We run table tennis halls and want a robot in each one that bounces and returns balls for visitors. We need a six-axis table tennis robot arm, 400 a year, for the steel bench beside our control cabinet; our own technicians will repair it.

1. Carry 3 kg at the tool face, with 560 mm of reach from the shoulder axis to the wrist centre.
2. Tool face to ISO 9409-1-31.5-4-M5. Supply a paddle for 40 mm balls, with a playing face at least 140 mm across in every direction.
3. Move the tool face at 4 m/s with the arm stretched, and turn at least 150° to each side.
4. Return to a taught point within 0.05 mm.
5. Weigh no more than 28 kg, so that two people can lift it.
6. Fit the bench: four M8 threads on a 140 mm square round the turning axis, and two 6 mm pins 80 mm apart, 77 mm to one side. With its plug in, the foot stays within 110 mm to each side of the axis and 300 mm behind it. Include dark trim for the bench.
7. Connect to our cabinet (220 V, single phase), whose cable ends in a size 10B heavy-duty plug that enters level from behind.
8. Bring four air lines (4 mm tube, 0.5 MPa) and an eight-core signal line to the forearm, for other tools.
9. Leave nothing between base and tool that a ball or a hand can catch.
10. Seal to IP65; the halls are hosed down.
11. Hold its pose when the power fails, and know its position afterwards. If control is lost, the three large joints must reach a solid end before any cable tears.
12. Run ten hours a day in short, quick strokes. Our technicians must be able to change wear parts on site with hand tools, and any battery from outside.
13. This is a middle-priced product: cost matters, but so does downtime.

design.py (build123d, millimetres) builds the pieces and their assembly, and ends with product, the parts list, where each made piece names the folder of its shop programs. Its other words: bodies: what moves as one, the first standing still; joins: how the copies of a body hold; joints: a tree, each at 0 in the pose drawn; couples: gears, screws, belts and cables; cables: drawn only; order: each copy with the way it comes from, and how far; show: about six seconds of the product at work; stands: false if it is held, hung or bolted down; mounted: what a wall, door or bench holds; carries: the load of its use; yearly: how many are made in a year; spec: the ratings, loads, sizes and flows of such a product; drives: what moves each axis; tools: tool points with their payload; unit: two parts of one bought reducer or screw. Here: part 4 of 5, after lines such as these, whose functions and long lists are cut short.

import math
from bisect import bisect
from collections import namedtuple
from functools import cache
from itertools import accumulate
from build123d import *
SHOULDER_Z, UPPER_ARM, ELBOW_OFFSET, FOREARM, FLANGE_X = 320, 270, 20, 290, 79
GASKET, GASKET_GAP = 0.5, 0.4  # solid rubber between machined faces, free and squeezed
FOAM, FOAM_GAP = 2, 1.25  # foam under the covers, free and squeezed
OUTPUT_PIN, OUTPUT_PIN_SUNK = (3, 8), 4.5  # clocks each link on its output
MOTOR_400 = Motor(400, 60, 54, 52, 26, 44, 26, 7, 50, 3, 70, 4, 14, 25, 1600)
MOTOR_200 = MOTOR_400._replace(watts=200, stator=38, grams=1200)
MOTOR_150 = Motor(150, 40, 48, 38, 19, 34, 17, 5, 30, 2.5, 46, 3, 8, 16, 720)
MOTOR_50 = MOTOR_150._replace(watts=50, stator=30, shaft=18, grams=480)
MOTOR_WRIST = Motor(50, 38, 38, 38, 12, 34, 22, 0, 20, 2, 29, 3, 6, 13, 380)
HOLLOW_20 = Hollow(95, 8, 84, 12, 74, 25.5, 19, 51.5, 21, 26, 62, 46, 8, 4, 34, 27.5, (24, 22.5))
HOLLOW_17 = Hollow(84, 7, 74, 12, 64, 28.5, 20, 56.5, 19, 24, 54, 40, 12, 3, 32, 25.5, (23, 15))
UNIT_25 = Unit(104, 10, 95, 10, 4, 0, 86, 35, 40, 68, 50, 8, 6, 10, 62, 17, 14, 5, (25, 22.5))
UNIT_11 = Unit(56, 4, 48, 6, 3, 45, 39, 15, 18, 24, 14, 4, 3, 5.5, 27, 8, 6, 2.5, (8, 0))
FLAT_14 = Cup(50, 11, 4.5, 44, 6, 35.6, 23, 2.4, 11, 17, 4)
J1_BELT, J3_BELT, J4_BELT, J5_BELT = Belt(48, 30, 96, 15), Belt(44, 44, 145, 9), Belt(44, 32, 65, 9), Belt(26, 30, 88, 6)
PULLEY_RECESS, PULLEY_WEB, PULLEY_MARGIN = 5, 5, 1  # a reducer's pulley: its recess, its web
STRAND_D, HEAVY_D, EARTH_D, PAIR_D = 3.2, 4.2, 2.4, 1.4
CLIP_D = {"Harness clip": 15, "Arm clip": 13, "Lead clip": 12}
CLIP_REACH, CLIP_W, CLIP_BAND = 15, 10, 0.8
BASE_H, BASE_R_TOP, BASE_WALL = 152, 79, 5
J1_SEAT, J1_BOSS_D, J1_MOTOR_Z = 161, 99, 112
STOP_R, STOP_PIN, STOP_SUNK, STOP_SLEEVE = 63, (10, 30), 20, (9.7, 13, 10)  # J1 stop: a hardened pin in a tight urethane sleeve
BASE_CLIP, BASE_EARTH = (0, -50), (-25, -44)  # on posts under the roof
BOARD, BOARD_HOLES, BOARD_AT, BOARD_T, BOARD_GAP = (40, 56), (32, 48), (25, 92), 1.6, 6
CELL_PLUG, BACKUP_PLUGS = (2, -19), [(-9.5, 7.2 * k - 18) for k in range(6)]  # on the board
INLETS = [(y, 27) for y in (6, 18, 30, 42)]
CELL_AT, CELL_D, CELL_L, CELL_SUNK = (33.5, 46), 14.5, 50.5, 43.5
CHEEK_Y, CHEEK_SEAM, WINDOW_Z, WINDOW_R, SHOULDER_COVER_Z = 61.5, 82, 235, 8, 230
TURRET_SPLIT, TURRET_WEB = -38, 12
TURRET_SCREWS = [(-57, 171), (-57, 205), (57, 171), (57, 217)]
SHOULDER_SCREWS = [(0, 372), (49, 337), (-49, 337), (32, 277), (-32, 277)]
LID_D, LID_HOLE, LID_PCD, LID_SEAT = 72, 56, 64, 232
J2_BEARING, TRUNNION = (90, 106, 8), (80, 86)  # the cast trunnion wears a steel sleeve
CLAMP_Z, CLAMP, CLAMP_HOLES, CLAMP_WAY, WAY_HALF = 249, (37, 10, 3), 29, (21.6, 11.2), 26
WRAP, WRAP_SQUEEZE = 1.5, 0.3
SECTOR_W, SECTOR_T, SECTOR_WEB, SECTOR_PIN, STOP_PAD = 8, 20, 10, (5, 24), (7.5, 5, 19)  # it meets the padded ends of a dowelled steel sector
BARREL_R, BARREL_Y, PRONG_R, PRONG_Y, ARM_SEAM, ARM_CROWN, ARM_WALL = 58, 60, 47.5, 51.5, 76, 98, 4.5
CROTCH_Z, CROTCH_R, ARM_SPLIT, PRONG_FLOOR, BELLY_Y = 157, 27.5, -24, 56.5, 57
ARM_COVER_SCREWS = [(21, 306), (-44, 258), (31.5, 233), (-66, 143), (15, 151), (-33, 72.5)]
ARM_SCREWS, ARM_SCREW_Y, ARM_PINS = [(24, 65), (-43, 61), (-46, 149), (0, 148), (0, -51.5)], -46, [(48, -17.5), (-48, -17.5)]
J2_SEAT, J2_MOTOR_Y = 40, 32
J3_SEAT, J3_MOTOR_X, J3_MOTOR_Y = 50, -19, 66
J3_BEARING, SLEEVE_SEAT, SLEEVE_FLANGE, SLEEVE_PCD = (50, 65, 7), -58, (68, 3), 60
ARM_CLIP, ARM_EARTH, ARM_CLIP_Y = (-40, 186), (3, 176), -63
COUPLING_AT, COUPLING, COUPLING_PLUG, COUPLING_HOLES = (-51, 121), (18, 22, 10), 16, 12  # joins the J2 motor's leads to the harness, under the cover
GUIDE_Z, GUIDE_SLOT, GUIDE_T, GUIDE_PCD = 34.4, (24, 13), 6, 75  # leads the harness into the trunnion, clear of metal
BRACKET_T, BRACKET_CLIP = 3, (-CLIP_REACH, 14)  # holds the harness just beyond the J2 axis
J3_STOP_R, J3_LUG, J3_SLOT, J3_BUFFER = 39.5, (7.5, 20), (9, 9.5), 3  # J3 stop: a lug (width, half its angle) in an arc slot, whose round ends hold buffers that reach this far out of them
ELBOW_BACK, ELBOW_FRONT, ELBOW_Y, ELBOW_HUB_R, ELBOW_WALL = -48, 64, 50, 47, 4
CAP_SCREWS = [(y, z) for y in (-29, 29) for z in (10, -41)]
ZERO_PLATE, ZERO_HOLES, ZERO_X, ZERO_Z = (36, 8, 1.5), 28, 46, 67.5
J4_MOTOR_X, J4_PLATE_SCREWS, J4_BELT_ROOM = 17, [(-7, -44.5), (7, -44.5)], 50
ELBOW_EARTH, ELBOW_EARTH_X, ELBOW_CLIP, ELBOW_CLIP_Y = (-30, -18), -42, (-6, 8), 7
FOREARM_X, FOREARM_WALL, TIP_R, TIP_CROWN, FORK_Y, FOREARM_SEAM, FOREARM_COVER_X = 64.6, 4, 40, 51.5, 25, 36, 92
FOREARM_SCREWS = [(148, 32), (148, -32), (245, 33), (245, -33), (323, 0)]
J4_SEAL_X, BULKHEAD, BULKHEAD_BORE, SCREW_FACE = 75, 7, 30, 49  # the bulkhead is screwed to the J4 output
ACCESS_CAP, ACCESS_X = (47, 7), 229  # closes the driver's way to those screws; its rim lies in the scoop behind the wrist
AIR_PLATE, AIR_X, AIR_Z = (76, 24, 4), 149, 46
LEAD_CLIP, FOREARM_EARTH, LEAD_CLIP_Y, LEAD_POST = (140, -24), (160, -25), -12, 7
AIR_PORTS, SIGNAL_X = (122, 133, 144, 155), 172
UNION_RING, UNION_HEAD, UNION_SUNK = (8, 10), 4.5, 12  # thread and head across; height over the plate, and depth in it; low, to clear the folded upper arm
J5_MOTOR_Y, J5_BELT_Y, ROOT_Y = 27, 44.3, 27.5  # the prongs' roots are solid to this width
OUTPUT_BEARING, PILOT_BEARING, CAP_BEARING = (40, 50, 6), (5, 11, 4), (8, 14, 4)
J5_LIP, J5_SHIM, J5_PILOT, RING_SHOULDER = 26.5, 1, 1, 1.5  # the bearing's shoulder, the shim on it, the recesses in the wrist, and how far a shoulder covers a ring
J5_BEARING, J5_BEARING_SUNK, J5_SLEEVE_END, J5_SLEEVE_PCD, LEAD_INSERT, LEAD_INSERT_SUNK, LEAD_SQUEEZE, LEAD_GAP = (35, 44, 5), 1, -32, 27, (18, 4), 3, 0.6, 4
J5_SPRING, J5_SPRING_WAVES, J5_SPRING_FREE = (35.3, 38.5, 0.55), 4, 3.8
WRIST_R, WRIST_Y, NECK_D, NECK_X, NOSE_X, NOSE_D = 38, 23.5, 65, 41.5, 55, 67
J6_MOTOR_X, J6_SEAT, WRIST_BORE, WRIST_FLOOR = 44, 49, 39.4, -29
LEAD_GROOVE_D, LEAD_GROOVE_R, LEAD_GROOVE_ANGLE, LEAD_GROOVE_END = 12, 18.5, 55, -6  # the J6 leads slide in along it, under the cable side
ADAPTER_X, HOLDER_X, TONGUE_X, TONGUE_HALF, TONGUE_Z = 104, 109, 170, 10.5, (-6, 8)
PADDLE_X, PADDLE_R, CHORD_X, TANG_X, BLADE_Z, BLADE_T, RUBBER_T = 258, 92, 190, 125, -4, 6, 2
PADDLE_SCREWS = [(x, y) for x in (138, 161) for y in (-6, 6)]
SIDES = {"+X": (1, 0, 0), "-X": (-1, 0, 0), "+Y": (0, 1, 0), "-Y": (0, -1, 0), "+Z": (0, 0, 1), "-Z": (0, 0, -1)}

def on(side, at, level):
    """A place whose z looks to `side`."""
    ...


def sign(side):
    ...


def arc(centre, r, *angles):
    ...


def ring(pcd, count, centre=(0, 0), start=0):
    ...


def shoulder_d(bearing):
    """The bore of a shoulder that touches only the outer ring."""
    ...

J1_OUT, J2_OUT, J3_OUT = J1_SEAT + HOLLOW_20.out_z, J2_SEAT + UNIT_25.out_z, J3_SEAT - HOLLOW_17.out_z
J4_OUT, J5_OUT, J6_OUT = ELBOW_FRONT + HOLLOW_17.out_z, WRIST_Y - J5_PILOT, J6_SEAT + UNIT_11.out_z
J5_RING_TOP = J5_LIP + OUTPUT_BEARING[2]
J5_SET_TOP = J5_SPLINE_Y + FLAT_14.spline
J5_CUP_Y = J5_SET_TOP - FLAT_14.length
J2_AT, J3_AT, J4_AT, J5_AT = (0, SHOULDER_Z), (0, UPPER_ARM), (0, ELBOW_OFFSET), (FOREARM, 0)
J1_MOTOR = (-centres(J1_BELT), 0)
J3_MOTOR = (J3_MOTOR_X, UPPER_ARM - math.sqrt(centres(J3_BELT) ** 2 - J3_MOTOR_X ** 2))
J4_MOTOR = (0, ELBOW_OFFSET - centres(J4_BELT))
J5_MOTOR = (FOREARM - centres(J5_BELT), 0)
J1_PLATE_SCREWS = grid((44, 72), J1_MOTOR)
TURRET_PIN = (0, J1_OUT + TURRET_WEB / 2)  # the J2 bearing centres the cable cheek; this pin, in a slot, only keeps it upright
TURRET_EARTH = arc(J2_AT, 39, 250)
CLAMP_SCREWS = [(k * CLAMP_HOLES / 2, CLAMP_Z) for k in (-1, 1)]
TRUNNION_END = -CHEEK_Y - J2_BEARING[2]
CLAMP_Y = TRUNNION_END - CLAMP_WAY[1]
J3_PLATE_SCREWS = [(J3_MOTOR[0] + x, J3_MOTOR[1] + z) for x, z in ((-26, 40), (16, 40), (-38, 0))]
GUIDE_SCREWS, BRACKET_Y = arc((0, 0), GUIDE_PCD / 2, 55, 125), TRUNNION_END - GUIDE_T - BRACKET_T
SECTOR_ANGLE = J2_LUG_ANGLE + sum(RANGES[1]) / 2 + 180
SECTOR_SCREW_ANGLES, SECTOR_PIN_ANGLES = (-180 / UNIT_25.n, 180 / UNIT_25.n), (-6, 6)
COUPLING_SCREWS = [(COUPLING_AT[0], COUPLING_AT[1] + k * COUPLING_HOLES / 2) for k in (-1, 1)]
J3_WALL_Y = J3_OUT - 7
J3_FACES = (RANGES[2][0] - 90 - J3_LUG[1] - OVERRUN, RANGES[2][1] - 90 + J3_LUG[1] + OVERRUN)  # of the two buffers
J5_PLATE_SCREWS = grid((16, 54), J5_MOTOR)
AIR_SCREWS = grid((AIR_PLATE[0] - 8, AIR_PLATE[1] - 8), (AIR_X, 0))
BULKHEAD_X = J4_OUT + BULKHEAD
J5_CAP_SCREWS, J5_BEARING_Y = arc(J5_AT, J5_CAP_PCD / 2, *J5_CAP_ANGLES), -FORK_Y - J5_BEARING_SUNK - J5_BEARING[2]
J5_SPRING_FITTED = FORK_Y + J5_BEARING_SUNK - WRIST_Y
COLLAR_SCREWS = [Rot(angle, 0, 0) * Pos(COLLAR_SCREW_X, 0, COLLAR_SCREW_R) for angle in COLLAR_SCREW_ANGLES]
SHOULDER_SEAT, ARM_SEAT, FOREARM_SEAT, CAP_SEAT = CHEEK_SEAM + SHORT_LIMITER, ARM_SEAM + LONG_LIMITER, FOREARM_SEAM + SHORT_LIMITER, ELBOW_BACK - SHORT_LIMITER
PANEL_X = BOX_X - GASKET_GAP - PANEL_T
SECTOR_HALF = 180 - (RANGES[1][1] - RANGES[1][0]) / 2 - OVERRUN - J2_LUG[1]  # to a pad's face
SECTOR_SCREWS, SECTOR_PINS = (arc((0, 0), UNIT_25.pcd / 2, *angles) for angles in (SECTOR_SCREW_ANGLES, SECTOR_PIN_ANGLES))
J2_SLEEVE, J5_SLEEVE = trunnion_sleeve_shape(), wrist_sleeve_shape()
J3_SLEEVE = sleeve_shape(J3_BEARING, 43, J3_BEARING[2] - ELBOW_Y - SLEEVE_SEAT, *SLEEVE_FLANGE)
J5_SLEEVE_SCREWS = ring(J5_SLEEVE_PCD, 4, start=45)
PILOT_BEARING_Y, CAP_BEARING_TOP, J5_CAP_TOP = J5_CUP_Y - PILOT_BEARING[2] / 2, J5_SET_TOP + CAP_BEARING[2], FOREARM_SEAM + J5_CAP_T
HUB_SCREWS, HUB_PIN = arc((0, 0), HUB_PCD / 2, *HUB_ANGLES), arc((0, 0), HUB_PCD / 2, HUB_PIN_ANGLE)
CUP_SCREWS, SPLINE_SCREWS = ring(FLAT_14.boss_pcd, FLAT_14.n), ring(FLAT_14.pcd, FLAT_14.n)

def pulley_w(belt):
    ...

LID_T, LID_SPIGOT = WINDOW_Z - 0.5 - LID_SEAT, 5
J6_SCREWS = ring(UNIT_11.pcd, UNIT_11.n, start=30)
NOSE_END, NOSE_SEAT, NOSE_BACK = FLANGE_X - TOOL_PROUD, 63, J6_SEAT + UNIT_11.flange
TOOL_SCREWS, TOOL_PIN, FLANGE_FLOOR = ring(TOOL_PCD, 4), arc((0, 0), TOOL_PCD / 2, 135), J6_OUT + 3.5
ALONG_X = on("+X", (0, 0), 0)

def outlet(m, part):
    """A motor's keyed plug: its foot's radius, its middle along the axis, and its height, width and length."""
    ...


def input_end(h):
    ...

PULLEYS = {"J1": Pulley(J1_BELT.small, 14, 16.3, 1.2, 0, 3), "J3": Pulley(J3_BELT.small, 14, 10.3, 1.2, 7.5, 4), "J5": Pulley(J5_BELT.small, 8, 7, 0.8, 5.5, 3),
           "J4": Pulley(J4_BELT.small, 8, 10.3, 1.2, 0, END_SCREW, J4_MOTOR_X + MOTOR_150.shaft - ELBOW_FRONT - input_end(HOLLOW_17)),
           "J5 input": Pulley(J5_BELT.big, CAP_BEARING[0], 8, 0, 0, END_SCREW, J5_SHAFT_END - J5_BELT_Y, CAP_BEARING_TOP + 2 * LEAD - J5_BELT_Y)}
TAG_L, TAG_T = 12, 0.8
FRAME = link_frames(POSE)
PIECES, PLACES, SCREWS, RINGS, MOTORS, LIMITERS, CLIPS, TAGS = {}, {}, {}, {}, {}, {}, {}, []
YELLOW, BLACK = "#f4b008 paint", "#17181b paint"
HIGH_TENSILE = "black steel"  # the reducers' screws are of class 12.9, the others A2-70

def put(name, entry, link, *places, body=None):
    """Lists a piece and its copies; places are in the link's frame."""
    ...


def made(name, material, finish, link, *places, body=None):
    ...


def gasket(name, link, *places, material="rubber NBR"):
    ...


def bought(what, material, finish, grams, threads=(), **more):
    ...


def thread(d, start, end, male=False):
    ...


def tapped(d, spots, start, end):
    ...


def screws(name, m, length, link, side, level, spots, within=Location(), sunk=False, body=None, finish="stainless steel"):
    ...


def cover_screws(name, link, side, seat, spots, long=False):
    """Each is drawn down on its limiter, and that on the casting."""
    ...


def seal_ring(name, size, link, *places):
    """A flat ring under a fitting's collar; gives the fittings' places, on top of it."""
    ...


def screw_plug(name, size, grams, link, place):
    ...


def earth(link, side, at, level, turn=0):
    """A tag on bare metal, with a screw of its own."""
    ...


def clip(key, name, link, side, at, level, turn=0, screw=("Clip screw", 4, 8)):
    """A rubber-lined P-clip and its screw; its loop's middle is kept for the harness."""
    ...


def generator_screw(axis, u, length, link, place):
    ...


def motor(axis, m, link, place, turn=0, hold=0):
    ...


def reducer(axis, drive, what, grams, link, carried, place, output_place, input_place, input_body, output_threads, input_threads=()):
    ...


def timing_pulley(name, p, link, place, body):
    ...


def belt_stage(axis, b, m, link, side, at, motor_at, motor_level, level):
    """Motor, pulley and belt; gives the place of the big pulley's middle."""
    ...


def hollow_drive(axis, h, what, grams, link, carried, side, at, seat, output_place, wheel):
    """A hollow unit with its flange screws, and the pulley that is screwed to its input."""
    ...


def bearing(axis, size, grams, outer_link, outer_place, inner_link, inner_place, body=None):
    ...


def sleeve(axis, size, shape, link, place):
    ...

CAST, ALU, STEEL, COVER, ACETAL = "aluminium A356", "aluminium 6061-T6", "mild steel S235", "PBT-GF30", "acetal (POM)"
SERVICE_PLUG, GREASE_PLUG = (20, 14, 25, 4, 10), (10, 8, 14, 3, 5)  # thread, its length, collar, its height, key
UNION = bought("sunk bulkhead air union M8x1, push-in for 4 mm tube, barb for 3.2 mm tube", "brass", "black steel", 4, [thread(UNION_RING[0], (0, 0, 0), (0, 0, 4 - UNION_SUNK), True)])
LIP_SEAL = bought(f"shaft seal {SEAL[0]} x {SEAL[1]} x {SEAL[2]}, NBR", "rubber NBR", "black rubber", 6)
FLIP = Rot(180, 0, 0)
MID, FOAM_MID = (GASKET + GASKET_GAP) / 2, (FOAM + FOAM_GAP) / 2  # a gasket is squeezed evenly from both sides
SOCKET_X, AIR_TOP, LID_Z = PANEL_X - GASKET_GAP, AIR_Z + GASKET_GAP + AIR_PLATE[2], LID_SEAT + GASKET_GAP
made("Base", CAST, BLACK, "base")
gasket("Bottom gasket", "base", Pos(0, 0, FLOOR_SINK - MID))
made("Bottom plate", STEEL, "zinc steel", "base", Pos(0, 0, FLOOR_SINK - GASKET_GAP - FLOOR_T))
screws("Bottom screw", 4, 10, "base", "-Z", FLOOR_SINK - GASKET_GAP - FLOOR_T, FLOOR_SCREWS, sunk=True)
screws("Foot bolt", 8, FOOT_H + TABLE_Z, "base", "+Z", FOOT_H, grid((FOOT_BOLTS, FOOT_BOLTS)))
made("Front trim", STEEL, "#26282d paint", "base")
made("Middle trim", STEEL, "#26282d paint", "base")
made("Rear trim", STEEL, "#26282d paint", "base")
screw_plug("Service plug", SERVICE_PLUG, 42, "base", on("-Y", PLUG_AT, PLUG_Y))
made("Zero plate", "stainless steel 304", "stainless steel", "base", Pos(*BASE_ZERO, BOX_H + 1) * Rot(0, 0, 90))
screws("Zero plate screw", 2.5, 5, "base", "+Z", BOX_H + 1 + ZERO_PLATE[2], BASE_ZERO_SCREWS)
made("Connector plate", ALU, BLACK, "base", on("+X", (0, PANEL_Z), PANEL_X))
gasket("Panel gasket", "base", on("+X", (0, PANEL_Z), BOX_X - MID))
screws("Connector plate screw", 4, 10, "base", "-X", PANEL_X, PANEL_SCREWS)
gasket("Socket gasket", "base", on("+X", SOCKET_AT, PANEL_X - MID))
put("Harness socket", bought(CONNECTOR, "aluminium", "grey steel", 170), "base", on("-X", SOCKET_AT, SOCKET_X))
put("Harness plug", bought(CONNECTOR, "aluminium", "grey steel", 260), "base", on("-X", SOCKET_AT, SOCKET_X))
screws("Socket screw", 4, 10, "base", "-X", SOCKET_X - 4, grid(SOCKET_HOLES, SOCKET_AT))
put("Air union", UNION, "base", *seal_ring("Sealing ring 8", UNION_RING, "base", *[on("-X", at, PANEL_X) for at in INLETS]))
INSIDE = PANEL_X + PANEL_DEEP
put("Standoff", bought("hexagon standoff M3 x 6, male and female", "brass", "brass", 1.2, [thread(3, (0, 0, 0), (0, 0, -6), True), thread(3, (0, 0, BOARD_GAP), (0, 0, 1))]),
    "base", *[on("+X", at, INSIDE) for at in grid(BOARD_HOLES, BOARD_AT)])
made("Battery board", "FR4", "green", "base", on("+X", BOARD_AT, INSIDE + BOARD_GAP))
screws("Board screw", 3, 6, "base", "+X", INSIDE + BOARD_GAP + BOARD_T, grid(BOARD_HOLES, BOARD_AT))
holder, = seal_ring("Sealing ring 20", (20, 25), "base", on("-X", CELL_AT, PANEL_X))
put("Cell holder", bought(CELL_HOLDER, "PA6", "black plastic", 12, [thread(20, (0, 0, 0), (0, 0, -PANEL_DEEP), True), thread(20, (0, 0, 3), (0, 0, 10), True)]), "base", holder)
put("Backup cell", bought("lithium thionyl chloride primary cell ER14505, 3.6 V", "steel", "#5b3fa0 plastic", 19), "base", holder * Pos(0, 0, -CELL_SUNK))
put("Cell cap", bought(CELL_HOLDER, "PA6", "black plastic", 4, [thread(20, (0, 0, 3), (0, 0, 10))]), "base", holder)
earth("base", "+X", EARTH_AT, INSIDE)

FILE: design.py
earth("base", "-Z", BASE_EARTH, J1_MOTOR_Z + 4, -90)

# ---- J1
J1_BELT_DROP = pulley_w(J1_BELT) / 2 - PULLEY_RECESS  # of the belt's middle, under the reducer's input end
wheel = belt_stage("J1", J1_BELT, MOTOR_400, "base", "+Z", (0, 0), J1_MOTOR, J1_MOTOR_Z, J1_SEAT + input_end(HOLLOW_20) - J1_BELT_DROP) * Pos(0, 0, J1_BELT_DROP)
hollow_drive("J1", HOLLOW_20, "strain wave reducer, hollow unit 20, high torque, 50 to 1, 33 N m, bore 21, lip-sealed output", 1330, "base", "turret", "+Z", (0, 0), J1_SEAT, Pos(0, 0, J1_SEAT), wheel)
made("J1 plate", STEEL, "blackened steel", "base", on("+Z", J1_MOTOR, J1_MOTOR_Z))
screws("J1 motor screw", 4, 12, "base", "-Z", J1_MOTOR_Z - MOTOR_400.flange, ring(MOTOR_400.pcd, 4, J1_MOTOR, 45))
screws("J1 plate screw", 4, 12, "base", "-Z", J1_MOTOR_Z, J1_PLATE_SCREWS)
clip("base", "Harness clip", "base", "-Z", BASE_CLIP, J1_MOTOR_Z + 4, -90)
put("Stop pin", bought("hardened dowel pin {} m6 x {}, steel, ISO 8734".format(*STOP_PIN), "hardened steel", "bright steel", 18.4), "base", Pos(STOP_R, 0, BASE_H - STOP_SUNK))
put("Stop sleeve", bought("urethane sleeve {} x {} x {}".format(*STOP_SLEEVE), "TPU", "black rubber", 0.8), "base", Pos(STOP_R, 0, BASE_H))

# ---- turret
made("Turret", CAST, YELLOW, "turret")
made("Cable cheek", CAST, YELLOW, "turret")
made("J1 tube", ACETAL, "white plastic", "turret", Pos(0, 0, J1_OUT))
screws("J1 output screw", 4, 18, "turret", "+Z", J1_OUT + TURRET_WEB, ring(HOLLOW_20.out_pcd, HOLLOW_20.out_n), finish=HIGH_TENSILE)
screws("Cheek screw", 5, 16, "turret", "-Y", TURRET_SPLIT - 8, TURRET_SCREWS)
put("Dowel", {"bought": "ISO2338 4x12"}, "turret", on("+Y", TURRET_PIN, TURRET_SPLIT - 6))
screw_plug("Grease plug", GREASE_PLUG, 7, "turret", on("+Y", J2_AT, J2_OUT + 7))
earth("turret", "+Y", TURRET_EARTH[0], J2_OUT + 7, 180)
gasket("Lid gasket", "turret", Pos(0, 0, LID_Z - MID))
made("Turret lid", ALU, YELLOW, "turret", Pos(0, 0, LID_Z))
screws("Lid screw", 3, 6, "turret", "+Z", LID_Z + LID_T, ring(LID_PCD, 4, start=45), sunk=True)
put("Clamp wrap", bought(f"rubber strip {CLAMP[1]} x {WRAP}, NBR, wrapped once round the harness", "rubber NBR", "black rubber", 1.1, flexible=True),
    "turret", Pos(0, (TRUNNION_END + CLAMP_Y) / 2, CLAMP_Z - CLAMP[1] / 2))
made("Harness clamp", ALU, "aluminium", "turret", on("-Y", (0, 0), CLAMP_Y))
screws("Clamp screw", 3, 10, "turret", "-Y", CLAMP_Y - CLAMP[2], CLAMP_SCREWS, sunk=True)
made("Shoulder cover", COVER, YELLOW, "turret", Location(), Rot(0, 0, 180))
gasket("Shoulder gasket", "turret", on("-Y", (0, 0), CHEEK_SEAM + FOAM_MID), Rot(0, 0, 180) * on("-Y", (0, 0), CHEEK_SEAM + FOAM_MID), material="foam")
for side in ("+Y", "-Y"):
    cover_screws("Shoulder cover screw", "turret", side, sign(side) * SHOULDER_SEAT, SHOULDER_SCREWS)

# ---- J2
u = UNIT_25
motor("J2", MOTOR_400, "upper arm", on("+Y", (0, 0), J2_MOTOR_Y), hold=u.hold)
reducer("J2", u, "strain wave reducer, unit 25, high torque, 80 to 1, 82 N m, lip-sealed output", 1500, "upper arm", "turret",
        on("+Y", (0, 0), J2_SEAT), on("+Y", J2_AT, J2_SEAT), on("+Y", (0, 0), J2_SEAT), "J2 rotor",
        tapped(u.out_m, ring(u.out_pcd, u.out_n), u.out_z, u.out_z - u.thread))
generator_screw("J2", u, 8, "upper arm", on("+Y", (0, 0), J2_SEAT))
sector = on("+Y", (0, 0), J2_SEAT + u.flange) * Rot(0, 0, -SECTOR_ANGLE)
screws("J2 motor screw", 4, 14, "upper arm", "-Y", J2_MOTOR_Y - MOTOR_400.flange, ring(MOTOR_400.pcd, 4, start=45))
screws("J2 flange screw", 4, 14, "upper arm", "+Z", -u.m, ring(u.pcd, u.n, start=SECTOR_SCREW_ANGLES[1])[1:-1], sector, finish=HIGH_TENSILE)
made("J2 stop", STEEL, "blackened steel", "upper arm", sector)
put("Stop pad", bought("urethane pad {} x {} x {}, 95 Shore A, self-adhesive".format(*STOP_PAD), "TPU", "black rubber", 0.8), "upper arm",
    *[sector * Rot(0, 0, s * SECTOR_HALF) * Pos(u.pcd / 2 - 0.1, -s * STOP_PAD[1] / 2, (SECTOR_T - STOP_PAD[2]) / 2) for s in (1, -1)])
screws("J2 stop screw", 4, 30, "upper arm", "+Z", SECTOR_WEB, SECTOR_SCREWS, sector, finish=HIGH_TENSILE)
put("Sector pin", {"bought": "ISO2338 {}x{}".format(*SECTOR_PIN)}, "upper arm", *[sector * Pos(*at, -u.flange - 6) for at in SECTOR_PINS])
screws("J2 output screw", 6, 16, "turret", "+Y", J2_OUT + 7, ring(u.out_pcd, u.out_n, J2_AT), finish=HIGH_TENSILE)
bearing("J2", J2_BEARING, 115, "turret", on("-Y", J2_AT, -CHEEK_Y), "upper arm", on("-Y", (0, 0), -CHEEK_Y))
sleeve("J2", J2_BEARING, J2_SLEEVE, "upper arm", on("-Y", (0, 0), -CHEEK_Y))
made("Harness guide", ACETAL, "white plastic", "upper arm", on("-Y", (0, 0), TRUNNION_END))
made("Harness bracket", STEEL, "zinc steel", "upper arm", on("-Y", (0, 0), TRUNNION_END - GUIDE_T))
screws("Guide screw", 3, 16, "upper arm", "-Y", BRACKET_Y, GUIDE_SCREWS)
clip("J2", "Harness clip", "upper arm", "-Y", BRACKET_CLIP, BRACKET_Y, screw=("Bracket screw", 4, 5))

# ---- upper arm and J3
made("Upper arm", CAST, YELLOW, "upper arm")
made("Cable prong", CAST, YELLOW, "upper arm")
put("Dowel", {"bought": "ISO2338 4x12"}, "upper arm", *[on("+Y", at, ARM_SPLIT - 6) for at in ARM_PINS])
screws("Prong screw", 4, 30, "upper arm", "-Y", ARM_SCREW_Y, ARM_SCREWS)
wheel = belt_stage("J3", J3_BELT, MOTOR_200, "upper arm", "+Y", J3_AT, J3_MOTOR, J3_MOTOR_Y, J3_SEAT - input_end(HOLLOW_17))
hollow_drive("J3", HOLLOW_17, "strain wave reducer, hollow unit 17, high torque, 80 to 1, 29 N m, bore 19, lip-sealed output, gap-sealed input", 1000,
             "upper arm", "elbow", "-Y", J3_AT, J3_SEAT, on("-Y", (0, 0), J3_SEAT), wheel)
made("J3 plate", STEEL, "blackened steel", "upper arm", on("-Y", J3_MOTOR, J3_MOTOR_Y + 4))
screws("J3 motor screw", 4, 12, "upper arm", "-Y", J3_MOTOR_Y - MOTOR_200.flange, ring(MOTOR_200.pcd, 4, J3_MOTOR, 45))
screws("J3 plate screw", 4, 10, "upper arm", "+Y", J3_MOTOR_Y + 4, J3_PLATE_SCREWS)
sleeve("J3", J3_BEARING, J3_SLEEVE, "upper arm", on("+Y", J3_AT, SLEEVE_SEAT))
screws("J3 sleeve screw", 3, 8, "upper arm", "-Y", SLEEVE_SEAT - SLEEVE_FLANGE[1], ring(SLEEVE_PCD, 8, J3_AT, 22.5))
bearing("J3", J3_BEARING, 50, "elbow", on("+Y", (0, 0), -ELBOW_Y), "upper arm", on("+Y", J3_AT, -ELBOW_Y))
clip("arm", "Arm clip", "upper arm", "-Y", ARM_CLIP, ARM_CLIP_Y)
J2_COUPLING = "two-part connector, keyed and latched, 6 contacts 400 V 10 A and 8 signal contacts, with fixing holes"
put("J2 socket", bought(J2_COUPLING, "PA6", "black plastic", 7), "upper arm", on("-Y", COUPLING_AT, ARM_CLIP_Y))
put("J2 plug", bought(J2_COUPLING, "PA6", "black plastic", 5), "upper arm", on("-Y", COUPLING_AT, ARM_CLIP_Y))
screws("J2 socket screw", 3, 16, "upper arm", "-Y", ARM_CLIP_Y - COUPLING[2], COUPLING_SCREWS)
earth("upper arm", "-Y", ARM_EARTH, ARM_CLIP_Y)
made("Belt cover", COVER, YELLOW, "upper arm")
made("Harness cover", COVER, YELLOW, "upper arm")
gasket("Arm gasket", "upper arm", on("-Y", (0, 0), ARM_SEAM + FOAM_MID), on("-Y", (0, 0), FOAM - ARM_SEAM - FOAM_MID), material="foam")
for side in ("+Y", "-Y"):
    cover_screws("Arm cover screw", "upper arm", side, sign(side) * ARM_SEAT, ARM_COVER_SCREWS, long=True)

# ---- elbow and J4
made("Elbow", CAST, YELLOW, "elbow")
put("Stop buffer", bought("urethane buffer, half round, 8.7 wide, 95 Shore A", "TPU", "black rubber", 0.6), "elbow",
    *[on("-Y", (0, 0), J3_SLOT[1] - ELBOW_Y) * Rot(0, 0, face) * Pos(J3_STOP_R - 0.1, 0) * Rot(0, 0, turn) for face, turn in zip(J3_FACES, (0, 180))])
clip("elbow", "Arm clip", "elbow", "-Y", ELBOW_CLIP, ELBOW_CLIP_Y, 90)
put("Lip seal", LIP_SEAL, "elbow", on("-Y", (0, 0), 39))
screws("J3 output screw", 3, 8, "elbow", "-Y", J3_WALL_Y + 3.2, ring(HOLLOW_17.out_pcd, HOLLOW_17.out_n), finish=HIGH_TENSILE)
wheel = belt_stage("J4", J4_BELT, MOTOR_150, "elbow", "+X", J4_AT, J4_MOTOR, J4_MOTOR_X, ELBOW_FRONT + input_end(HOLLOW_17))
hollow_drive("J4", HOLLOW_17, "strain wave reducer, hollow unit 17, high torque, 50 to 1, 21 N m, bore 19, lip-sealed output", 1000,
             "elbow", "forearm", "+X", J4_AT, ELBOW_FRONT, on("+X", (0, 0), ELBOW_FRONT), wheel)
made("J4 plate", STEEL, "blackened steel", "elbow", on("+X", J4_MOTOR, J4_MOTOR_X))
screws("J4 motor screw", 3, 8, "elbow", "-X", J4_MOTOR_X - MOTOR_150.flange, ring(MOTOR_150.pcd, 4, J4_MOTOR, 45))
screws("J4 plate screw", 4, 8, "elbow", "-X", J4_MOTOR_X, J4_PLATE_SCREWS)
earth("elbow", "-X", ELBOW_EARTH, ELBOW_EARTH_X)

made("Elbow cap", COVER, YELLOW, "elbow")
gasket("Cap gasket", "elbow", Plane((ELBOW_BACK + FOAM - FOAM_MID, 0, 0), x_dir=(0, 0, 1), z_dir=(-1, 0, 0)).location, material="foam")
cover_screws("Cap screw", "elbow", "-X", CAP_SEAT, CAP_SCREWS)
made("Zero plate", "stainless steel 304", "stainless steel", "elbow", Pos(ZERO_X, 0, ZERO_Z) * Rot(0, 0, 90))
screws("Zero plate screw", 2.5, 5, "elbow", "+Z", ZERO_Z + ZERO_PLATE[2], [(ZERO_X, k * ZERO_HOLES / 2) for k in (-1, 1)])

# ---- forearm and J5
f = FLAT_14
made("Forearm", CAST, YELLOW, "forearm")
made("J4 tube", ACETAL, "white plastic", "forearm", on("+X", (0, 0), J4_OUT))
put("Lip seal", LIP_SEAL, "forearm", on("+X", (0, 0), J4_SEAL_X))
screws("J4 output screw", 3, 12, "forearm", "+X", BULKHEAD_X, ring(HOLLOW_17.out_pcd, HOLLOW_17.out_n), finish=HIGH_TENSILE)
put("Access cap", bought("sealing cap {} x {}, rubber coated".format(*ACCESS_CAP), "rubber NBR", YELLOW, 14), "forearm", on("+X", (0, 0), ACCESS_X))
for place in COLLAR_SCREWS:
    screws("Collar screw", 4, 8, "forearm", "+Z", 0, [(0, 0)], place, sunk=True)
wheel = belt_stage("J5", J5_BELT, MOTOR_50, "forearm", "+Y", J5_AT, J5_MOTOR, J5_MOTOR_Y, J5_BELT_Y)
FLAT_SET = "strain wave reducer, ultra-flat cup component set 14, 80 to 1, 5.4 N m, input bore 11 H7 with a flat"
fixed, turning, driven = on("+Y", J5_AT, 0), on("+Y", (0, 0), 0), wheel * Pos(0, 0, -J5_BELT_Y)
put("J5 reducer housing", bought(FLAT_SET, "alloy steel", "grey steel", 30, tapped(3, SPLINE_SCREWS, f.length, f.length - f.spline)), "forearm", fixed * Pos(0, 0, J5_CUP_Y))
put("J5 reducer output", bought(FLAT_SET, "alloy steel", "bright steel", 11), "wrist", turning * Pos(0, 0, J5_CUP_Y))
put("J5 wave generator", bought(FLAT_SET, "alloy steel", "bright steel", 19), "forearm", driven * Pos(0, 0, J5_CUP_Y), body="J5 input")
made("J5 hub", "steel C45", "bright steel", "wrist", turning)
made("J5 spacer", "steel C45", "blackened steel", "wrist", turning)
put("Output pin", {"bought": "ISO2338 {}x{}".format(*OUTPUT_PIN)}, "wrist", turning * Pos(*HUB_PIN[0], J5_CUP_Y - OUTPUT_PIN[1]))
screws("J5 output screw", 3, 10, "wrist", "+Z", J5_CUP_Y, HUB_SCREWS, turning, sunk=True, finish=HIGH_TENSILE)
screws("J5 cup screw", 3, 6, "wrist", "+Z", J5_CUP_Y + f.boss, CUP_SCREWS, turning, finish=HIGH_TENSILE)
bearing("J5 output", OUTPUT_BEARING, 23, "forearm", fixed * Pos(0, 0, J5_LIP), "wrist", turning * Pos(0, 0, J5_LIP))
SHIM = (shoulder_d(OUTPUT_BEARING), OUTPUT_BEARING[1] - 0.2, J5_SHIM)  # picked so that the cap just nips the bearing's outer ring
put("J5 shim", bought("bearing shim ring {:g} x {:g} x {:g}, steel".format(*SHIM), "steel", "bright steel", 1.7), "forearm", fixed * Pos(0, 0, J5_RING_TOP))
made("J5 cap", "steel C45", "blackened steel", "forearm", fixed)
screws("J5 spline screw", 3, 6, "forearm", "+Z", J5_CAP_TOP, SPLINE_SCREWS, fixed, sunk=True, finish=HIGH_TENSILE)
screws("J5 flange screw", 3, 10, "forearm", "+Y", J5_CAP_TOP, J5_CAP_SCREWS, finish=HIGH_TENSILE)
made("J5 shaft", "steel C45", "bright steel", "forearm", driven, body="J5 input")
bearing("J5 pilot", PILOT_BEARING, 1.6, "wrist", turning * Pos(0, 0, PILOT_BEARING_Y), "forearm", driven * Pos(0, 0, PILOT_BEARING_Y), "J5 input")
bearing("J5 cap", CAP_BEARING, 2.2, "forearm", fixed * Pos(0, 0, J5_SET_TOP), "forearm", driven * Pos(0, 0, J5_SET_TOP), "J5 input")
timing_pulley("J5 input pulley", PULLEYS["J5 input"], "forearm", wheel, "J5 input")
made("J5 plate", STEEL, "blackened steel", "forearm", on("+Y", J5_MOTOR, J5_MOTOR_Y))
screws("J5 motor screw", 3, 8, "forearm", "-Y", J5_MOTOR_Y - MOTOR_50.flange, ring(MOTOR_50.pcd, 4, J5_MOTOR, 45))
screws("J5 plate screw", 3, 8, "forearm", "+Y", J5_MOTOR_Y + 3, J5_PLATE_SCREWS)
sleeve("J5", J5_BEARING, J5_SLEEVE, "wrist", on("-Y", (0, 0), -J5_OUT))
screws("J5 sleeve screw", 3, 14, "wrist", "-Y", J5_SLEEVE_END, J5_SLEEVE_SCREWS)
bearing("J5", J5_BEARING, 15, "forearm", on("+Y", J5_AT, J5_BEARING_Y), "wrist", on("+Y", (0, 0), J5_BEARING_Y))
WAVE_SPRING = "wave spring washer {} x {} x {}, stainless 17-7PH, {} waves, free height {}, 100 N at {:g}".format(*J5_SPRING, J5_SPRING_WAVES, J5_SPRING_FREE, J5_SPRING_FITTED)
put("J5 wave spring", bought(WAVE_SPRING, "stainless steel", "stainless steel", 0.8, flexible=True), "wrist", on("-Y", (0, 0), -WRIST_Y))
put("Lead insert", bought("slit sealing insert for a cable gland, {} x {}, two holes for 3.2 mm, NBR".format(*LEAD_INSERT), "rubber NBR", "black rubber", 1.2),
    "wrist", on("-Y", (0, 0), J5_SLEEVE_END + LEAD_INSERT_SUNK))
gasket("Air gasket", "forearm", Pos(0, 0, AIR_Z + GASKET_GAP - MID))
made("Air plate", ALU, "aluminium", "forearm", Pos(0, 0, AIR_Z + GASKET_GAP))
screws("Air plate screw", 2.5, 8, "forearm", "+Z", AIR_TOP, AIR_SCREWS)
made("Port surround", "rubber NBR", "black rubber", "forearm", Pos(0, 0, AIR_TOP))
put("Air union", UNION, "forearm", *seal_ring("Sealing ring 8", UNION_RING, "forearm", *[Pos(x, 0, AIR_TOP) for x in AIR_PORTS]))
put("Signal socket", bought("circular connector M12 A, 8 pins, panel, front mount, 30 V, 2 A, with flat screw cap", "brass", "nickel", 16, [thread(12, (0, 0, 0), (0, 0, -8), True)]),
    "forearm", *seal_ring("Sealing ring 12", (12, 16), "forearm", Pos(SIGNAL_X, 0, AIR_TOP)))
clip("forearm", "Lead clip", "forearm", "+Y", LEAD_CLIP, LEAD_CLIP_Y, -90)
earth("forearm", "+Y", FOREARM_EARTH, LEAD_CLIP_Y)
made("Forearm cover", COVER, YELLOW, "forearm", Location(), FLIP)
gasket("Forearm gasket", "forearm", on("-Y", (0, 0), FOREARM_SEAM + FOAM_MID), FLIP * on("-Y", (0, 0), FOREARM_SEAM + FOAM_MID), material="foam")
for side in ("+Y", "-Y"):
    cover_screws("Forearm cover screw", "forearm", side, sign(side) * FOREARM_SEAT, FOREARM_SCREWS)

# ---- wrist, J6 and paddle
u = UNIT_11
made("Wrist body", ALU, YELLOW, "wrist", ALONG_X)
motor("J6", MOTOR_WRIST, "wrist", on("+X", (0, 0), J6_MOTOR_X), hold=u.hold)
made("J6 plate", ALU, "aluminium", "wrist", on("+X", (0, 0), J6_MOTOR_X))
screws("J6 motor screw", 3, 10, "wrist", "+X", J6_SEAT, ring(MOTOR_WRIST.pcd, 4, start=45), sunk=True)
reducer("J6", u, "strain wave reducer, unit 11, 50 to 1, 3.5 N m, lip-sealed output", 170, "wrist", "flange",
        on("+X", (0, 0), J6_SEAT) * Rot(0, 0, 30), on("+X", (0, 0), J6_SEAT), on("+X", (0, 0), J6_SEAT), "J6 rotor",
        tapped(u.out_m, ring(u.out_pcd, u.out_n, start=u.start), u.out_z, u.out_z - u.thread))
generator_screw("J6", u, 6, "wrist", on("+X", (0, 0), J6_SEAT))
gasket("Nose gasket", "wrist", on("+X", (0, 0), NOSE_X + GASKET_GAP - MID))
made("Nose", ALU, BLACK, "wrist", ALONG_X)
screws("Nose screw", 3, 25, "wrist", "+X", NOSE_SEAT, J6_SCREWS, finish=HIGH_TENSILE)
made("Tool flange", "stainless steel 303", "stainless steel", "flange", ALONG_X)
screws("J6 output screw", 3, 8, "flange", "+X", FLANGE_FLOOR, ring(u.out_pcd, u.out_n, start=u.start), finish=HIGH_TENSILE)
put("Sealing cap", bought("sealing cap 8 x 3, rubber coated", "rubber NBR", "black rubber", 0.4), "flange", on("+X", (0, 0), J6_OUT))
made("Tool adapter", ALU, "aluminium", "flange", ALONG_X)
made("Paddle holder", ALU, "aluminium", "flange", ALONG_X)
put("Tool pin", {"bought": "ISO2338 5x10"}, "flange", on("+X", TOOL_PIN[0], FLANGE_X - 5), on("+X", TOOL_PIN[0], HOLDER_X - 10))
screws("Tool screw", 5, 40, "flange", "+X", HOLDER_X, TOOL_SCREWS)
made("Blade", "plywood", "maple", "flange", Pos(0, 0, BLADE_Z))
made("Rubber", "rubber NR", "#4b5160 rubber", "flange", Pos(0, 0, BLADE_Z + BLADE_T), Pos(0, 0, BLADE_Z - RUBBER_T))
put("Edge tape", bought("self-adhesive edge tape, 10 wide", "PVC", "#d8323c plastic", 2, flexible=True), "flange", Pos(0, 0, BLADE_Z - RUBBER_T))
made("Paddle clamp", ALU, "aluminium", "flange", Pos(0, 0, BLADE_Z - 4))
screws("Paddle screw", 4, 16, "flange", "+Z", TONGUE_Z[1], PADDLE_SCREWS)


def placed(name, piece=None):
    """All copies of a piece; a screw is drawn from its listed size."""
    piece = piece or SCREWS[name][0](*SCREWS[name][1:])
    return [place * piece for _, place in PLACES[name]]


def copies(name, *numbers):
    return [f"{name}-{k}" for k in numbers or range(1, len(PLACES[name]) + 1)]


def spot(link, *p):
    return [round(v, 3) for v in (FRAME[link] * Pos(*p)).position]


def way(link, direction):
    direction = SIDES.get(direction, direction)
    return [round(v, 6) for v in (FRAME[link] * Pos(*direction)).position - FRAME[link].position]


# ================================================================ harness
# The strands lie in one trunk, and leave it for their motors. They are laid up with a twist, so that none is stretched in a bend, and run in a braid
# with ties at each branch; twist, braid and ties are left off
# Each of J1 to J4 has a span of its own, between two holds that grip every strand, air tubes and earth too; a lead leaves the trunk only where that lies still.
# At J2 the span is 88 long and lies free, between holds that stay 60 to 75 apart; it bows to the side, at a radius of 20 in work and 16 at the ends of the range.
def round_lay(clip_name, core, outer):
    """Where each strand lies across the trunk: P is a power lead, E an encoder's, A an air tube, U the user's lead and G an earth."""
    core, outer = core.split(), outer.split()
    return dict(zip([*core, *outer], [*ring(STRAND_D / math.sin(math.pi / len(core)), len(core), start=270), *ring(CLIP_D[clip_name] - STRAND_D, len(outer), start=90)]))


def flat_lay(*rows):
    return {name: ((k - (len(row) - 1) / 2) * STRAND_D, (1 - j) * STRAND_D * math.sin(math.pi / 3)) for j, row in enumerate(map(str.split, rows)) for k, name in enumerate(row)}


FULL = round_lay("Harness clip", "P5 P6 E6 E5 P2", "P3 E3 A1 E2 A2 A3 A4 P4 G E4 U")
FULL |= dict(zip(("P1", "E1", "G1"), arc((0, 0), (CLIP_D["Harness clip"] + HEAVY_D) / 2, 150, 175, 320)))
FLAT = flat_lay("A1 E3 P3 U E4", "E2 P2 E5 E6 P6 G", "A2 A3 P5 A4 P4")
UPPER = round_lay("Arm clip", "P5 P6 E6", "U E5 A1 A2 A3 A4 P4 G G4 E4")
FRONT = round_lay("Lead clip", "P6 E6", "U E5 A1 A2 A3 A4 P5 G4")
Station = namedtuple("Station", "link at along lay mark", defaults=[None])


def held(key, along, lay):
    """The trunk at both faces of a clip."""
    link, centre = CLIPS[key]
    return [Station(link, centre + Vector(SIDES[along]) * k * CLIP_W / 2, along, lay, f"{key} {end}") for k, end in ((-1, "in"), (1, "out"))]


NECK_Y = (TRUNNION_END + CLAMP_Y) / 2
TRUNK = [
    # a fold behind the socket lets the connector plate come out by 60
    Station("base", (SOCKET_X + 10, -30, 84), "+X", FULL, "socket"), Station("base", (-124, -41, 56), (0, -1, -5), FULL), Station("base", (-100, -43, 26), "+X", FULL, "fold"),
    Station("base", (-72, -43, 26), "+X", FULL, "J1 branch"), Station("base", (-42, -43, 56), "+Z", FULL), Station("base", (-37, -39, 80), (2, 1, 5), FULL, "base earth"), *held("base", "+X", FULL),
    Station("base", (38, -28, 80), (1, 1.5, -6), FULL), Station("base", (42, -13, 48), (0, 1, -2.5), FULL), Station("base", (21, -2, 25), (-4, 1, 0), FULL),
    Station("base", (0, 0, 48), "+Z", FULL), Station("base", (0, 0, 116), "+Z", FULL), Station("turret", (0, 0, 150), "+Z", FULL), Station("turret", (0, 0, 193), "+Z", FULL),
    Station("turret", (0, -20, 213), "-Y", FULL), Station("turret", (0, -42, 214), (0, -8, 1), FULL, "cheek"), Station("turret", (0, -68, 229), (0, -1, 1), FLAT),
    *[Station("turret", (0, NECK_Y, CLAMP_Z + k * CLAMP[1] / 2), "+Z", FLAT) for k in (-1, 1)],
    Station("turret", (-9, -80, 276), (-3, -1.3, 3), FULL), Station("upper arm", (-2.5, -86.5, -4), (2, 0, 5), FULL), *held("J2", "+Z", FULL),
    Station("upper arm", (0, TRUNNION_END, GUIDE_Z), "+Y", FLAT), Station("upper arm", (0, -59, GUIDE_Z), "+Y", FLAT), Station("upper arm", (-3, -42, 54), (-1, 0, 5), FLAT, "J3 branch"),
    Station("upper arm", (-12, -43, 88), (-1, -1, 5), FULL), Station("upper arm", (-16, -66, 122), (0, -2, 6), FULL, "arm earth"), Station("upper arm", (-16, -70, 146), (-1, 0, 6), FULL, "J2 branch"),
    *held("arm", "+Z", UPPER), Station("upper arm", (-15, -76, 222), (2, -1, 5), UPPER), Station("upper arm", (-4, -78, 250), (1, 0, 4), UPPER), Station("upper arm", (0, -58, UPPER_ARM), "+Y", UPPER),
    Station("elbow", (-10, -38, 5), (-4, 3, 2), UPPER), Station("elbow", (-28, -15, 19), (0, 4, 1), UPPER), *held("elbow", "+X", UPPER),
    Station("elbow", (20, 0, ELBOW_OFFSET), "+X", FRONT), Station("forearm", (56, 0, 0), "+X", FRONT), Station("forearm", (96, 0, 0), "+X", FRONT), *held("forearm", "+X", FRONT),
]
MARKS = {station.mark: k for k, station in enumerate(TRUNK)}


def unit(direction):
    return Vector(SIDES.get(direction, direction)).normalized()


def via(link, at, direction):
    return [link, spot(link, *at), way(link, tuple(unit(direction)))]


def trunk_planes():
    """A plane across the trunk at each of its stations; from the clip at J2, its x is carried both ways without twist."""
    stations, start = [(Vector(at), Vector(along).normalized()) for _, at, along in (via(*station[:3]) for station in TRUNK)], MARKS["J2 in"]
    planes = {start: Plane(stations[start][0], x_dir=way("upper arm", "+X"), z_dir=stations[start][1])}
    for k in (*range(start + 1, len(TRUNK)), *range(start - 1, -1, -1)):
        last, (at, along) = planes[k - 1 if k > start else k + 1], stations[k]
        carried = last.x_dir - (last.z_dir + along) * (last.x_dir.dot(along) / (1 + last.z_dir.dot(along)))
        planes[k] = Plane(at, x_dir=way("turret", "+X") if TRUNK[k].link == "turret" else carried, z_dir=along)
    return planes


TRUNK_PLANES = trunk_planes()


def strand(name, last="forearm out", first="socket"):
    """One strand's way along the trunk."""
    return [[TRUNK[k].link, [round(c, 2) for c in TRUNK_PLANES[k].from_local_coords((*TRUNK[k].lay[name], 0))], [round(c, 4) for c in TRUNK_PLANES[k].z_dir]]
            for k in range(MARKS[first], MARKS[last] + 1)]


def into(axis, part, heading):
    """The end of a lead in a motor's plug; it arrives along `heading`, in the link's frame."""
    m, link, case = MOTORS[axis]
    r, z, *size = outlet(m, part)
    local = Plane(case).to_local_coords(case.position + unit(heading))
    return via(link, (case * Pos(Vector(r + size[0] / 2, 0, z) - local * sum(abs(c) * s / 2 for c, s in zip(local, size)))).position, heading)


def brake_lead(axis):
    m, link, case = MOTORS[axis]
    back = tuple(-case.z_axis.direction)
    r, z, _, _, long = outlet(m, "stator")
    return [via(link, (case * Pos(r + 1.2, 0, z - long / 2)).position, back), into(axis, "brake", back)]


def at_coupling(s, plug):
    """A lead's end in the J2 coupling, on its side s: the harness comes down into the plug, and the motor's leads leave the socket below."""
    (x, z), (wide, long, high) = COUPLING_AT, COUPLING
    return via("upper arm", (x + s * wide / 4, ARM_CLIP_Y - high / 2, z + (long / 2 + COUPLING_PLUG if plug else -long / 2)), "-Z")


def to_wrist(s):
    """Under the J5 motor and along the cover, where it takes J5's twist; from the sleeve's insert it lies still, round the J6 motor to its grommet."""
    z, x, r, bend = s * LEAD_GAP / 2, s * LEAD_GAP / 2, MOTOR_WRIST.brake_d / 2 + STRAND_D / 2 + 0.1, 14
    inner = J5_SLEEVE_END + LEAD_INSERT_SUNK
    outer = inner - LEAD_INSERT[1]
    round_motor = lambda a: via("wrist", (x, *arc((0, 0), r, 180 + a)[0]), (0, *arc((0, 0), 1, 270 + a)[0]))
    return [via("forearm", (168, -14 + z, -12), (3, -2, -2)), via("forearm", (200, -31 + z, -25), (3, -2, 0)), via("forearm", (232, -44, -13 - z), (4, -1, 2)),
            via("forearm", (FOREARM - bend + x - 1, outer - bend, -z), "+X"), via("wrist", (x, outer, 0), "+Y"), via("wrist", (x, inner, 0), "+Y"), round_motor(19), round_motor(LEAD_GROOVE_ANGLE - 7)]

def air_tube(k):
    """Across the base behind the connector plate, into the trunk's fold; from the forearm's clip it turns up and back to its port."""
    (y, z), x, barb, port = INLETS[k], PANEL_X - GASKET_GAP + UNION_SUNK, AIR_TOP + GASKET_GAP - UNION_SUNK, AIR_PORTS[k]
    lane, rise = 11 + k * (STRAND_D + 0.2), LEAD_CLIP[0] + 21
    start = [via("base", (x, y, z), "+X"), via("base", (x + lane, y - lane, z), "-Y"), via("base", (x + lane, -22, z), "-Y")]
    end = [via("forearm", (rise, -2.5 * k, 7.5), "+Z"), via("forearm", ((rise + port) / 2, -1.3 * k, 23), (port - rise, k, 15)), via("forearm", (port, 0, barb), "+Z")]
    return [*start, *strand(f"A{k + 1}", first="fold"), *end]


def tag(k, heading):
    """The crimp of an earth tag."""
    link, place = TAGS[k]
    return via(link, (place * Pos(0, 1 - TAG_L, TAG_T)).position, heading)


def backup_lead(k):
    """From the board to the battery pair of an encoder's lead, behind the socket."""
    y, z = (b + p for b, p in zip(BOARD_AT, BACKUP_PLUGS[k]))
    return [via("base", (BOARD_TOP, y, z), "+X"), via("base", (-123, 1, z - 5), (0, -3, -1)), via("base", (SOCKET_X + 10, -17, z - 14), "-X")]


def over_j4_motor(name, y):
    """Past the elbow's clip, and back over it."""
    return [*strand(name, "elbow out"), via("elbow", (12.5, y, 38), "+Z"), via("elbow", (-1, y, 51), "-X")]


BOARD_TOP = INSIDE + BOARD_GAP + BOARD_T
POWER_LEADS = [
    [*strand("P1", "J1 branch"), via("base", (-49, -33, 43), (1, 2, 4)), into("J1", "stator", "+Y")],
    [*strand("P2", "J2 branch"), via("upper arm", (-38, -68, 165), "-X"), at_coupling(-1, True)],
    [at_coupling(-1, False), via("upper arm", (-43, -65, 92), (4, 2, -3)), via("upper arm", (-29, -43, 77), (1, 3, -5)), via("upper arm", (-32, -20, 36), (0, 1, -3)), into("J2", "stator", "-Z")],
    [*strand("P3", "J3 branch"), via("upper arm", (J3_MOTOR[0], -18, J3_MOTOR[1] - 33), "+Y"), into("J3", "stator", "+Y")],
    [*over_j4_motor("P4", -3.5), via("elbow", (-24, 3, 28), "-Z"), into("J4", "stator", "-Z")],
    [*strand("P5"), into("J5", "stator", "+X")],
    [*strand("P6"), *to_wrist(1)],
]
ENCODER_LEADS = [
    [*strand("E1", "J1 branch"), via("base", (-36, -27, 20), "+Y"), into("J1", "encoder", "-X")],
    [*strand("E2", "J2 branch"), via("upper arm", (-35, -67, 160), "-X"), at_coupling(1, True)],
    [at_coupling(1, False), via("upper arm", (-37, -63, 95), (4, 3, -3)), via("upper arm", (-25, -46, 80), (0, 1, -3)), via("upper arm", (-29, -42, 24), "-Z"), into("J2", "encoder", "-Y")],
    [*strand("E3", "J3 branch"), via("upper arm", (J3_MOTOR[0], -26, J3_MOTOR[1] - 26), (0, 5, 1)), into("J3", "encoder", "+Y")],
    [*over_j4_motor("E4", 0), via("elbow", (-36, 1, 27), (-1, 0, -1)), into("J4", "encoder", (-1, 0, -2))],
    [*strand("E5"), into("J5", "encoder", (1, -0.6, 0))],
    [*strand("E6"), *to_wrist(-1)],
]
BRAKE_LEADS = [*map(brake_lead, ("J1", "J2", "J3", "J4", "J5"))]
USER_LEAD = [*strand("U"), via("forearm", (SIGNAL_X - 5, -3, 14), (1, 0.5, 4)), via("forearm", (SIGNAL_X, 0, AIR_TOP + GASKET_GAP - 8), "+Z")]
AIR_TUBES = [*map(air_tube, range(len(AIR_PORTS)))]
CELL_LEADS = [[via("base", (-119, CELL_AT[0] + s, CELL_AT[1] + 9.1), "+Z"), via("base", (BOARD_TOP, BOARD_AT[0] + CELL_PLUG[0] + s, BOARD_AT[1] + CELL_PLUG[1]), "-X")] for s in (1, -1)]
BACKUP_LEADS = [*map(backup_lead, range(len(BACKUP_PLUGS)))]
TURRET_EARTH_WAY = [((-2, 30, 211), (0, 1, 0)), ((-6, 71, 234), (0, 1, 3)), ((-11, 83, 256), (-1, 3, 6))]
EARTH_LEADS = [
    [via("base", (SOCKET_X + 10, -22, 96), "+X"), via("base", (-128, -12, 99), (0, 4, 0.5)), tag(0, (-2, 0, 1))],
    [*strand("G1", "base earth"), via("base", (-40, -40, 104), (-1, -1, 4)), tag(1, (1, 0, 1))],
    [*strand("G", "cheek"), via("turret", (16, -52, 214), "+X"), via("turret", (26, -40, 212), "+Y"), via("turret", (16, 2, 211), (-1, 2, 0)), *[via("turret", *p) for p in TURRET_EARTH_WAY], tag(2, "+Z")],
    [tag(2, "-Z"), *[via("turret", Vector(at) + (EARTH_D, 0, 0), tuple(-Vector(along))) for at, along in TURRET_EARTH_WAY[:0:-1]], via("turret", (12, 0, 214), "-Y"),
     *strand("G", "arm earth", "cheek"), tag(3, "+Z")],
    [tag(3, (-1, -1, -4)), via("upper arm", (-9, -68, 155), "-X"), *strand("G", "elbow out", "arm in"), via("elbow", (11, -10, 36), "+Z"), via("elbow", (-4, -14, 46), "-X"),
     via("elbow", (-38, -20, 18), (-1, 0, -3)), tag(4, "-Z")],
    [tag(4, (1, 1, 4)), via("elbow", (-34, -14, 14), (2, 2, 3)), *strand("G4", first="elbow in"), tag(5, (2, -1, -1))],
]


def cables(d, finish, *ways):
    return [{"d": d, "finish": finish, "through": through} for through in ways]


# ================================================================ order of assembly
def names(*items):
    return [copy for item in items for copy in (copies(item) if item in PLACES else [item])]


def first(*items):
    return {"put": names(*items)}


def fit(link, side, travel, *items):
    return {"put": names(*items), "from": way(link, side), "travel": travel}


def group(name, link, side, travel, *steps):
    """Built aside, then put in as one."""
    return [{"group": name, "steps": list(steps)}, fit(link, side, travel, f"@{name}")]


def motor_parts(axis):
    return [f"{axis} motor {part}" for part in ("stator", "brake", "encoder", "rotor")]


def reducer_parts(axis):
    return [f"{axis} reducer housing", f"{axis} reducer output", f"{axis} wave generator"]


def rings(axis):
    return [f"{axis} bearing outer ring", f"{axis} bearing inner ring"]


def opposite(side):
    return {"+": "-", "-": "+"}[side[0]] + side[1]


def pulley_steps(link, side, name, end_screw=None):
    return [fit(link, side, 40, name), fit(link, side, 30, end_screw)] if end_screw else [fit(link, side, 40, name, f"{name} set screw")]


def pin_step(axis, link, side):
    return fit(link, side, 20, f"Output pin-{axis[1]}")


def sleeve_group(axis, link, nose):
    return group(f"{axis} sleeve", link, "-Y", 50, first(f"{axis} sleeve"), fit(link, nose, 20, f"{axis} O-ring"))


def motor_group(axis, link, shaft_side, side, travel, end_screw=None):
    return group(f"{axis} motor", link, side, travel, first(*motor_parts(axis)), fit(link, shaft_side, 40, f"{axis} plate"),
                 fit(link, opposite(shaft_side), 130, f"{axis} motor screw"), *pulley_steps(link, shaft_side, f"{axis} motor pulley", end_screw))


def hollow_group(axis, link, side, pulley):
    return [*group(f"{axis} reducer", link, side, 110, first(*reducer_parts(axis)), pin_step(axis, link, side),
                   fit(link, opposite(side), 30, pulley), fit(link, opposite(side), 30, f"{axis} pulley screw")),
            fit(link, side, 60, f"{axis} flange screw")]


def belt_step(axis):
    # the endless belt is laid on with its motor slid in, then tensioned
    return {"put": [f"{axis} belt-1"], "in_place": "wound"}


SHELLS = {"Shoulder cover screw": names("Shoulder cover"), "Arm cover screw": names("Belt cover", "Harness cover"), "Forearm cover screw": names("Forearm cover"), "Cap screw": names("Elbow cap")}


def cover_steps(link, side, foam, shell, limiters, fixings):
    return [fit(link, side, 50, foam), *group(f"{shell} with limiters", link, side, 50, first(shell), fit(link, side, 40, *limiters)), fit(link, side, 50, *fixings)]


def covers(link, foam, screw):
    half = lambda items, k: items[k * len(items) // 2:(k + 1) * len(items) // 2]
    return [step for k, side in enumerate(("+Y", "-Y")) for step in cover_steps(link, side, copies(foam)[k], SHELLS[screw][k], half(LIMITERS[screw], k), half(copies(screw), k))]


# Every screw goes in with thread locker, which also seals the holes that run through. The split faces of turret and upper arm, the sleeves,
# the limiters and the reducers' flanges go together on liquid gasket. Neither film is drawn or listed as a join
# The harness is drawn in from the base up, before its contacts are put in their plugs; only the J2 motor's two short leads go in before the cable prong.
# It is wired to the connector plate outside the base, and then clipped, from the forearm down, with every axis at the middle of its range.
ORDER = [
    first("Base"),
    *hollow_group("J1", "base", "+Z", "Pulley 48"),
    *motor_group("J1", "base", "+Z", "-Z", 160), belt_step("J1"), fit("base", "-Z", 140, "J1 plate screw"),
    fit("base", "-Z", 130, "Earth tag-2"), fit("base", "-Z", 130, "Earth screw-2"), fit("base", "+Z", 50, "Stop pin"), fit("base", "+Z", 50, "Stop sleeve"),
    *group("turret", "turret", "+Z", 100, first("Turret"), fit("turret", "+Z", 130, "J1 tube"), fit("turret", "-Y", 30, "Dowel-1")),
    fit("turret", "+Z", 100, "J1 output screw"), fit("turret", "+Z", 40, "Lid gasket"),
    fit("turret", "+Z", 60, "Turret lid"), fit("turret", "+Z", 40, "Lid screw"),
    *group("upper arm", "upper arm", "-Y", 170,
           first("Upper arm"), fit("upper arm", "-Y", 30, "Dowel-2", "Dowel-3"),
           fit("upper arm", "-Y", 110, *motor_parts("J2")), fit("upper arm", "-Y", 130, "J2 motor screw"),
           fit("upper arm", "+Y", 60, *reducer_parts("J2")), fit("upper arm", "+Y", 50, "Sector pin"), fit("upper arm", "+Y", 50, "J2 flange screw"), fit("upper arm", "+Y", 50, "J2 generator screw"), pin_step("J2", "upper arm", "+Y"),
           *group("J2 stop sector", "upper arm", "+Y", 50, first("J2 stop"), fit("upper arm", "+Y", 20, "Stop pad")), fit("upper arm", "+Y", 50, "J2 stop screw")),
    fit("turret", "+Y", 40, "J2 output screw"), fit("turret", "+Y", 30, "Sealing ring 10", "Earth tag-3"), fit("turret", "+Y", 30, "Grease plug", "Earth screw-3"),
    *hollow_group("J3", "upper arm", "-Y", "Pulley 44-1"),
    *motor_group("J3", "upper arm", "+Y", "+Y", 130), belt_step("J3"), fit("upper arm", "+Y", 40, "J3 plate screw"),
    *group("elbow", "elbow", "-Y", 110, first("Elbow"), fit("elbow", "+Y", 40, "Lip seal-1"), fit("elbow", "-Y", 30, *rings("J3")), fit("elbow", "-Y", 30, "Stop buffer")),
    fit("elbow", "-Y", 110, "J3 output screw"),
    # the J4 motor goes in first, slid inward, and its belt is hung on it through the reducer's bore; the reducer's flangeless pulley then slides into the loop.
    # The mesh is seen, and the tension set, through the J3 bore, which is still open.
    *motor_group("J4", "elbow", "+X", "-X", 110, "Shaft end screw-1"), fit("elbow", "-X", 100, "J4 plate screw"), belt_step("J4"),
    *hollow_group("J4", "elbow", "+X", "Pulley 44-2"),
    fit("elbow", "-X", 30, "Earth tag-5"), fit("elbow", "-X", 30, "Earth screw-5"),
    *group("cable prong", "upper arm", "-Y", 90, first("Cable prong"), *sleeve_group("J2", "upper arm", "-Y")),
    fit("upper arm", "-Y", 70, "Prong screw"), *sleeve_group("J3", "upper arm", "+Y"), fit("upper arm", "-Y", 40, "J3 sleeve screw"),
    fit("upper arm", "-Y", 40, "J2 socket", "J2 plug"), fit("upper arm", "-Y", 40, "J2 socket screw"), fit("upper arm", "-Y", 40, "Earth tag-4"), fit("upper arm", "-Y", 40, "Earth screw-4"),
    *group("cable cheek", "turret", "-Y", 70, first("Cable cheek"), fit("turret", "+Y", 30, *rings("J2"))), fit("turret", "-Y", 60, "Cheek screw"),
    fit("upper arm", "-Y", 30, "Harness guide"), fit("upper arm", "-Y", 30, "Harness bracket"), fit("upper arm", "-Y", 30, "Guide screw"),
    *group("forearm", "forearm", "+X", 60, first("Forearm"), fit("forearm", "-X", 40, "Lip seal-2")),
    fit("forearm", "+X", 260, "J4 output screw"), fit("forearm", "+X", 330, "J4 tube"), fit("forearm", "+X", 120, "Access cap"),
    *[fit("forearm", tuple(place.z_axis.direction), 20, name) for place, name in zip(COLLAR_SCREWS, copies("Collar screw"))],
    fit("forearm", "+Y", 70, "Earth tag-6"), fit("forearm", "+Y", 70, "Earth screw-6"),
    fit("forearm", "+Y", 80, *rings("J5")), fit("wrist", "+Y", 80, "J5 wave spring"), fit("wrist", "+X", 100, "Wrist body"), fit("wrist", "+Y", 30, "J5 spacer"),
    *group("J5 hub", "wrist", "+Y", 40, first("J5 hub"), fit("wrist", "-Y", 20, *rings("J5 output")), fit("wrist", "+Y", 20, *rings("J5 pilot")), pin_step("J5", "wrist", "-Y")),
    fit("wrist", "+Y", 30, "J5 output screw"), *sleeve_group("J5", "wrist", "+Y"), fit("wrist", "-Y", 30, "J5 sleeve screw"),
    fit("wrist", "+Y", 30, "J5 reducer output"), fit("wrist", "+Y", 30, "J5 cup screw"), fit("forearm", "+Y", 30, "J5 shim"),
    *group("J5 input", "forearm", "+Y", 30, first("J5 shaft"), fit("forearm", "+Y", 20, "J5 wave generator")),
    *group("J5 cap", "forearm", "+Y", 30, first("J5 cap"), fit("forearm", "-Y", 20, *rings("J5 cap")), fit("forearm", "-Y", 20, "J5 reducer housing"), fit("forearm", "+Y", 20, "J5 spline screw")),
    fit("forearm", "+Y", 30, "J5 flange screw"),
    *group("J6 motor", "wrist", "+X", 110, first(*motor_parts("J6")), fit("wrist", "+X", 30, "J6 plate"), fit("wrist", "+X", 30, "J6 motor screw")), fit("wrist", "-Y", 20, "Lead insert"),
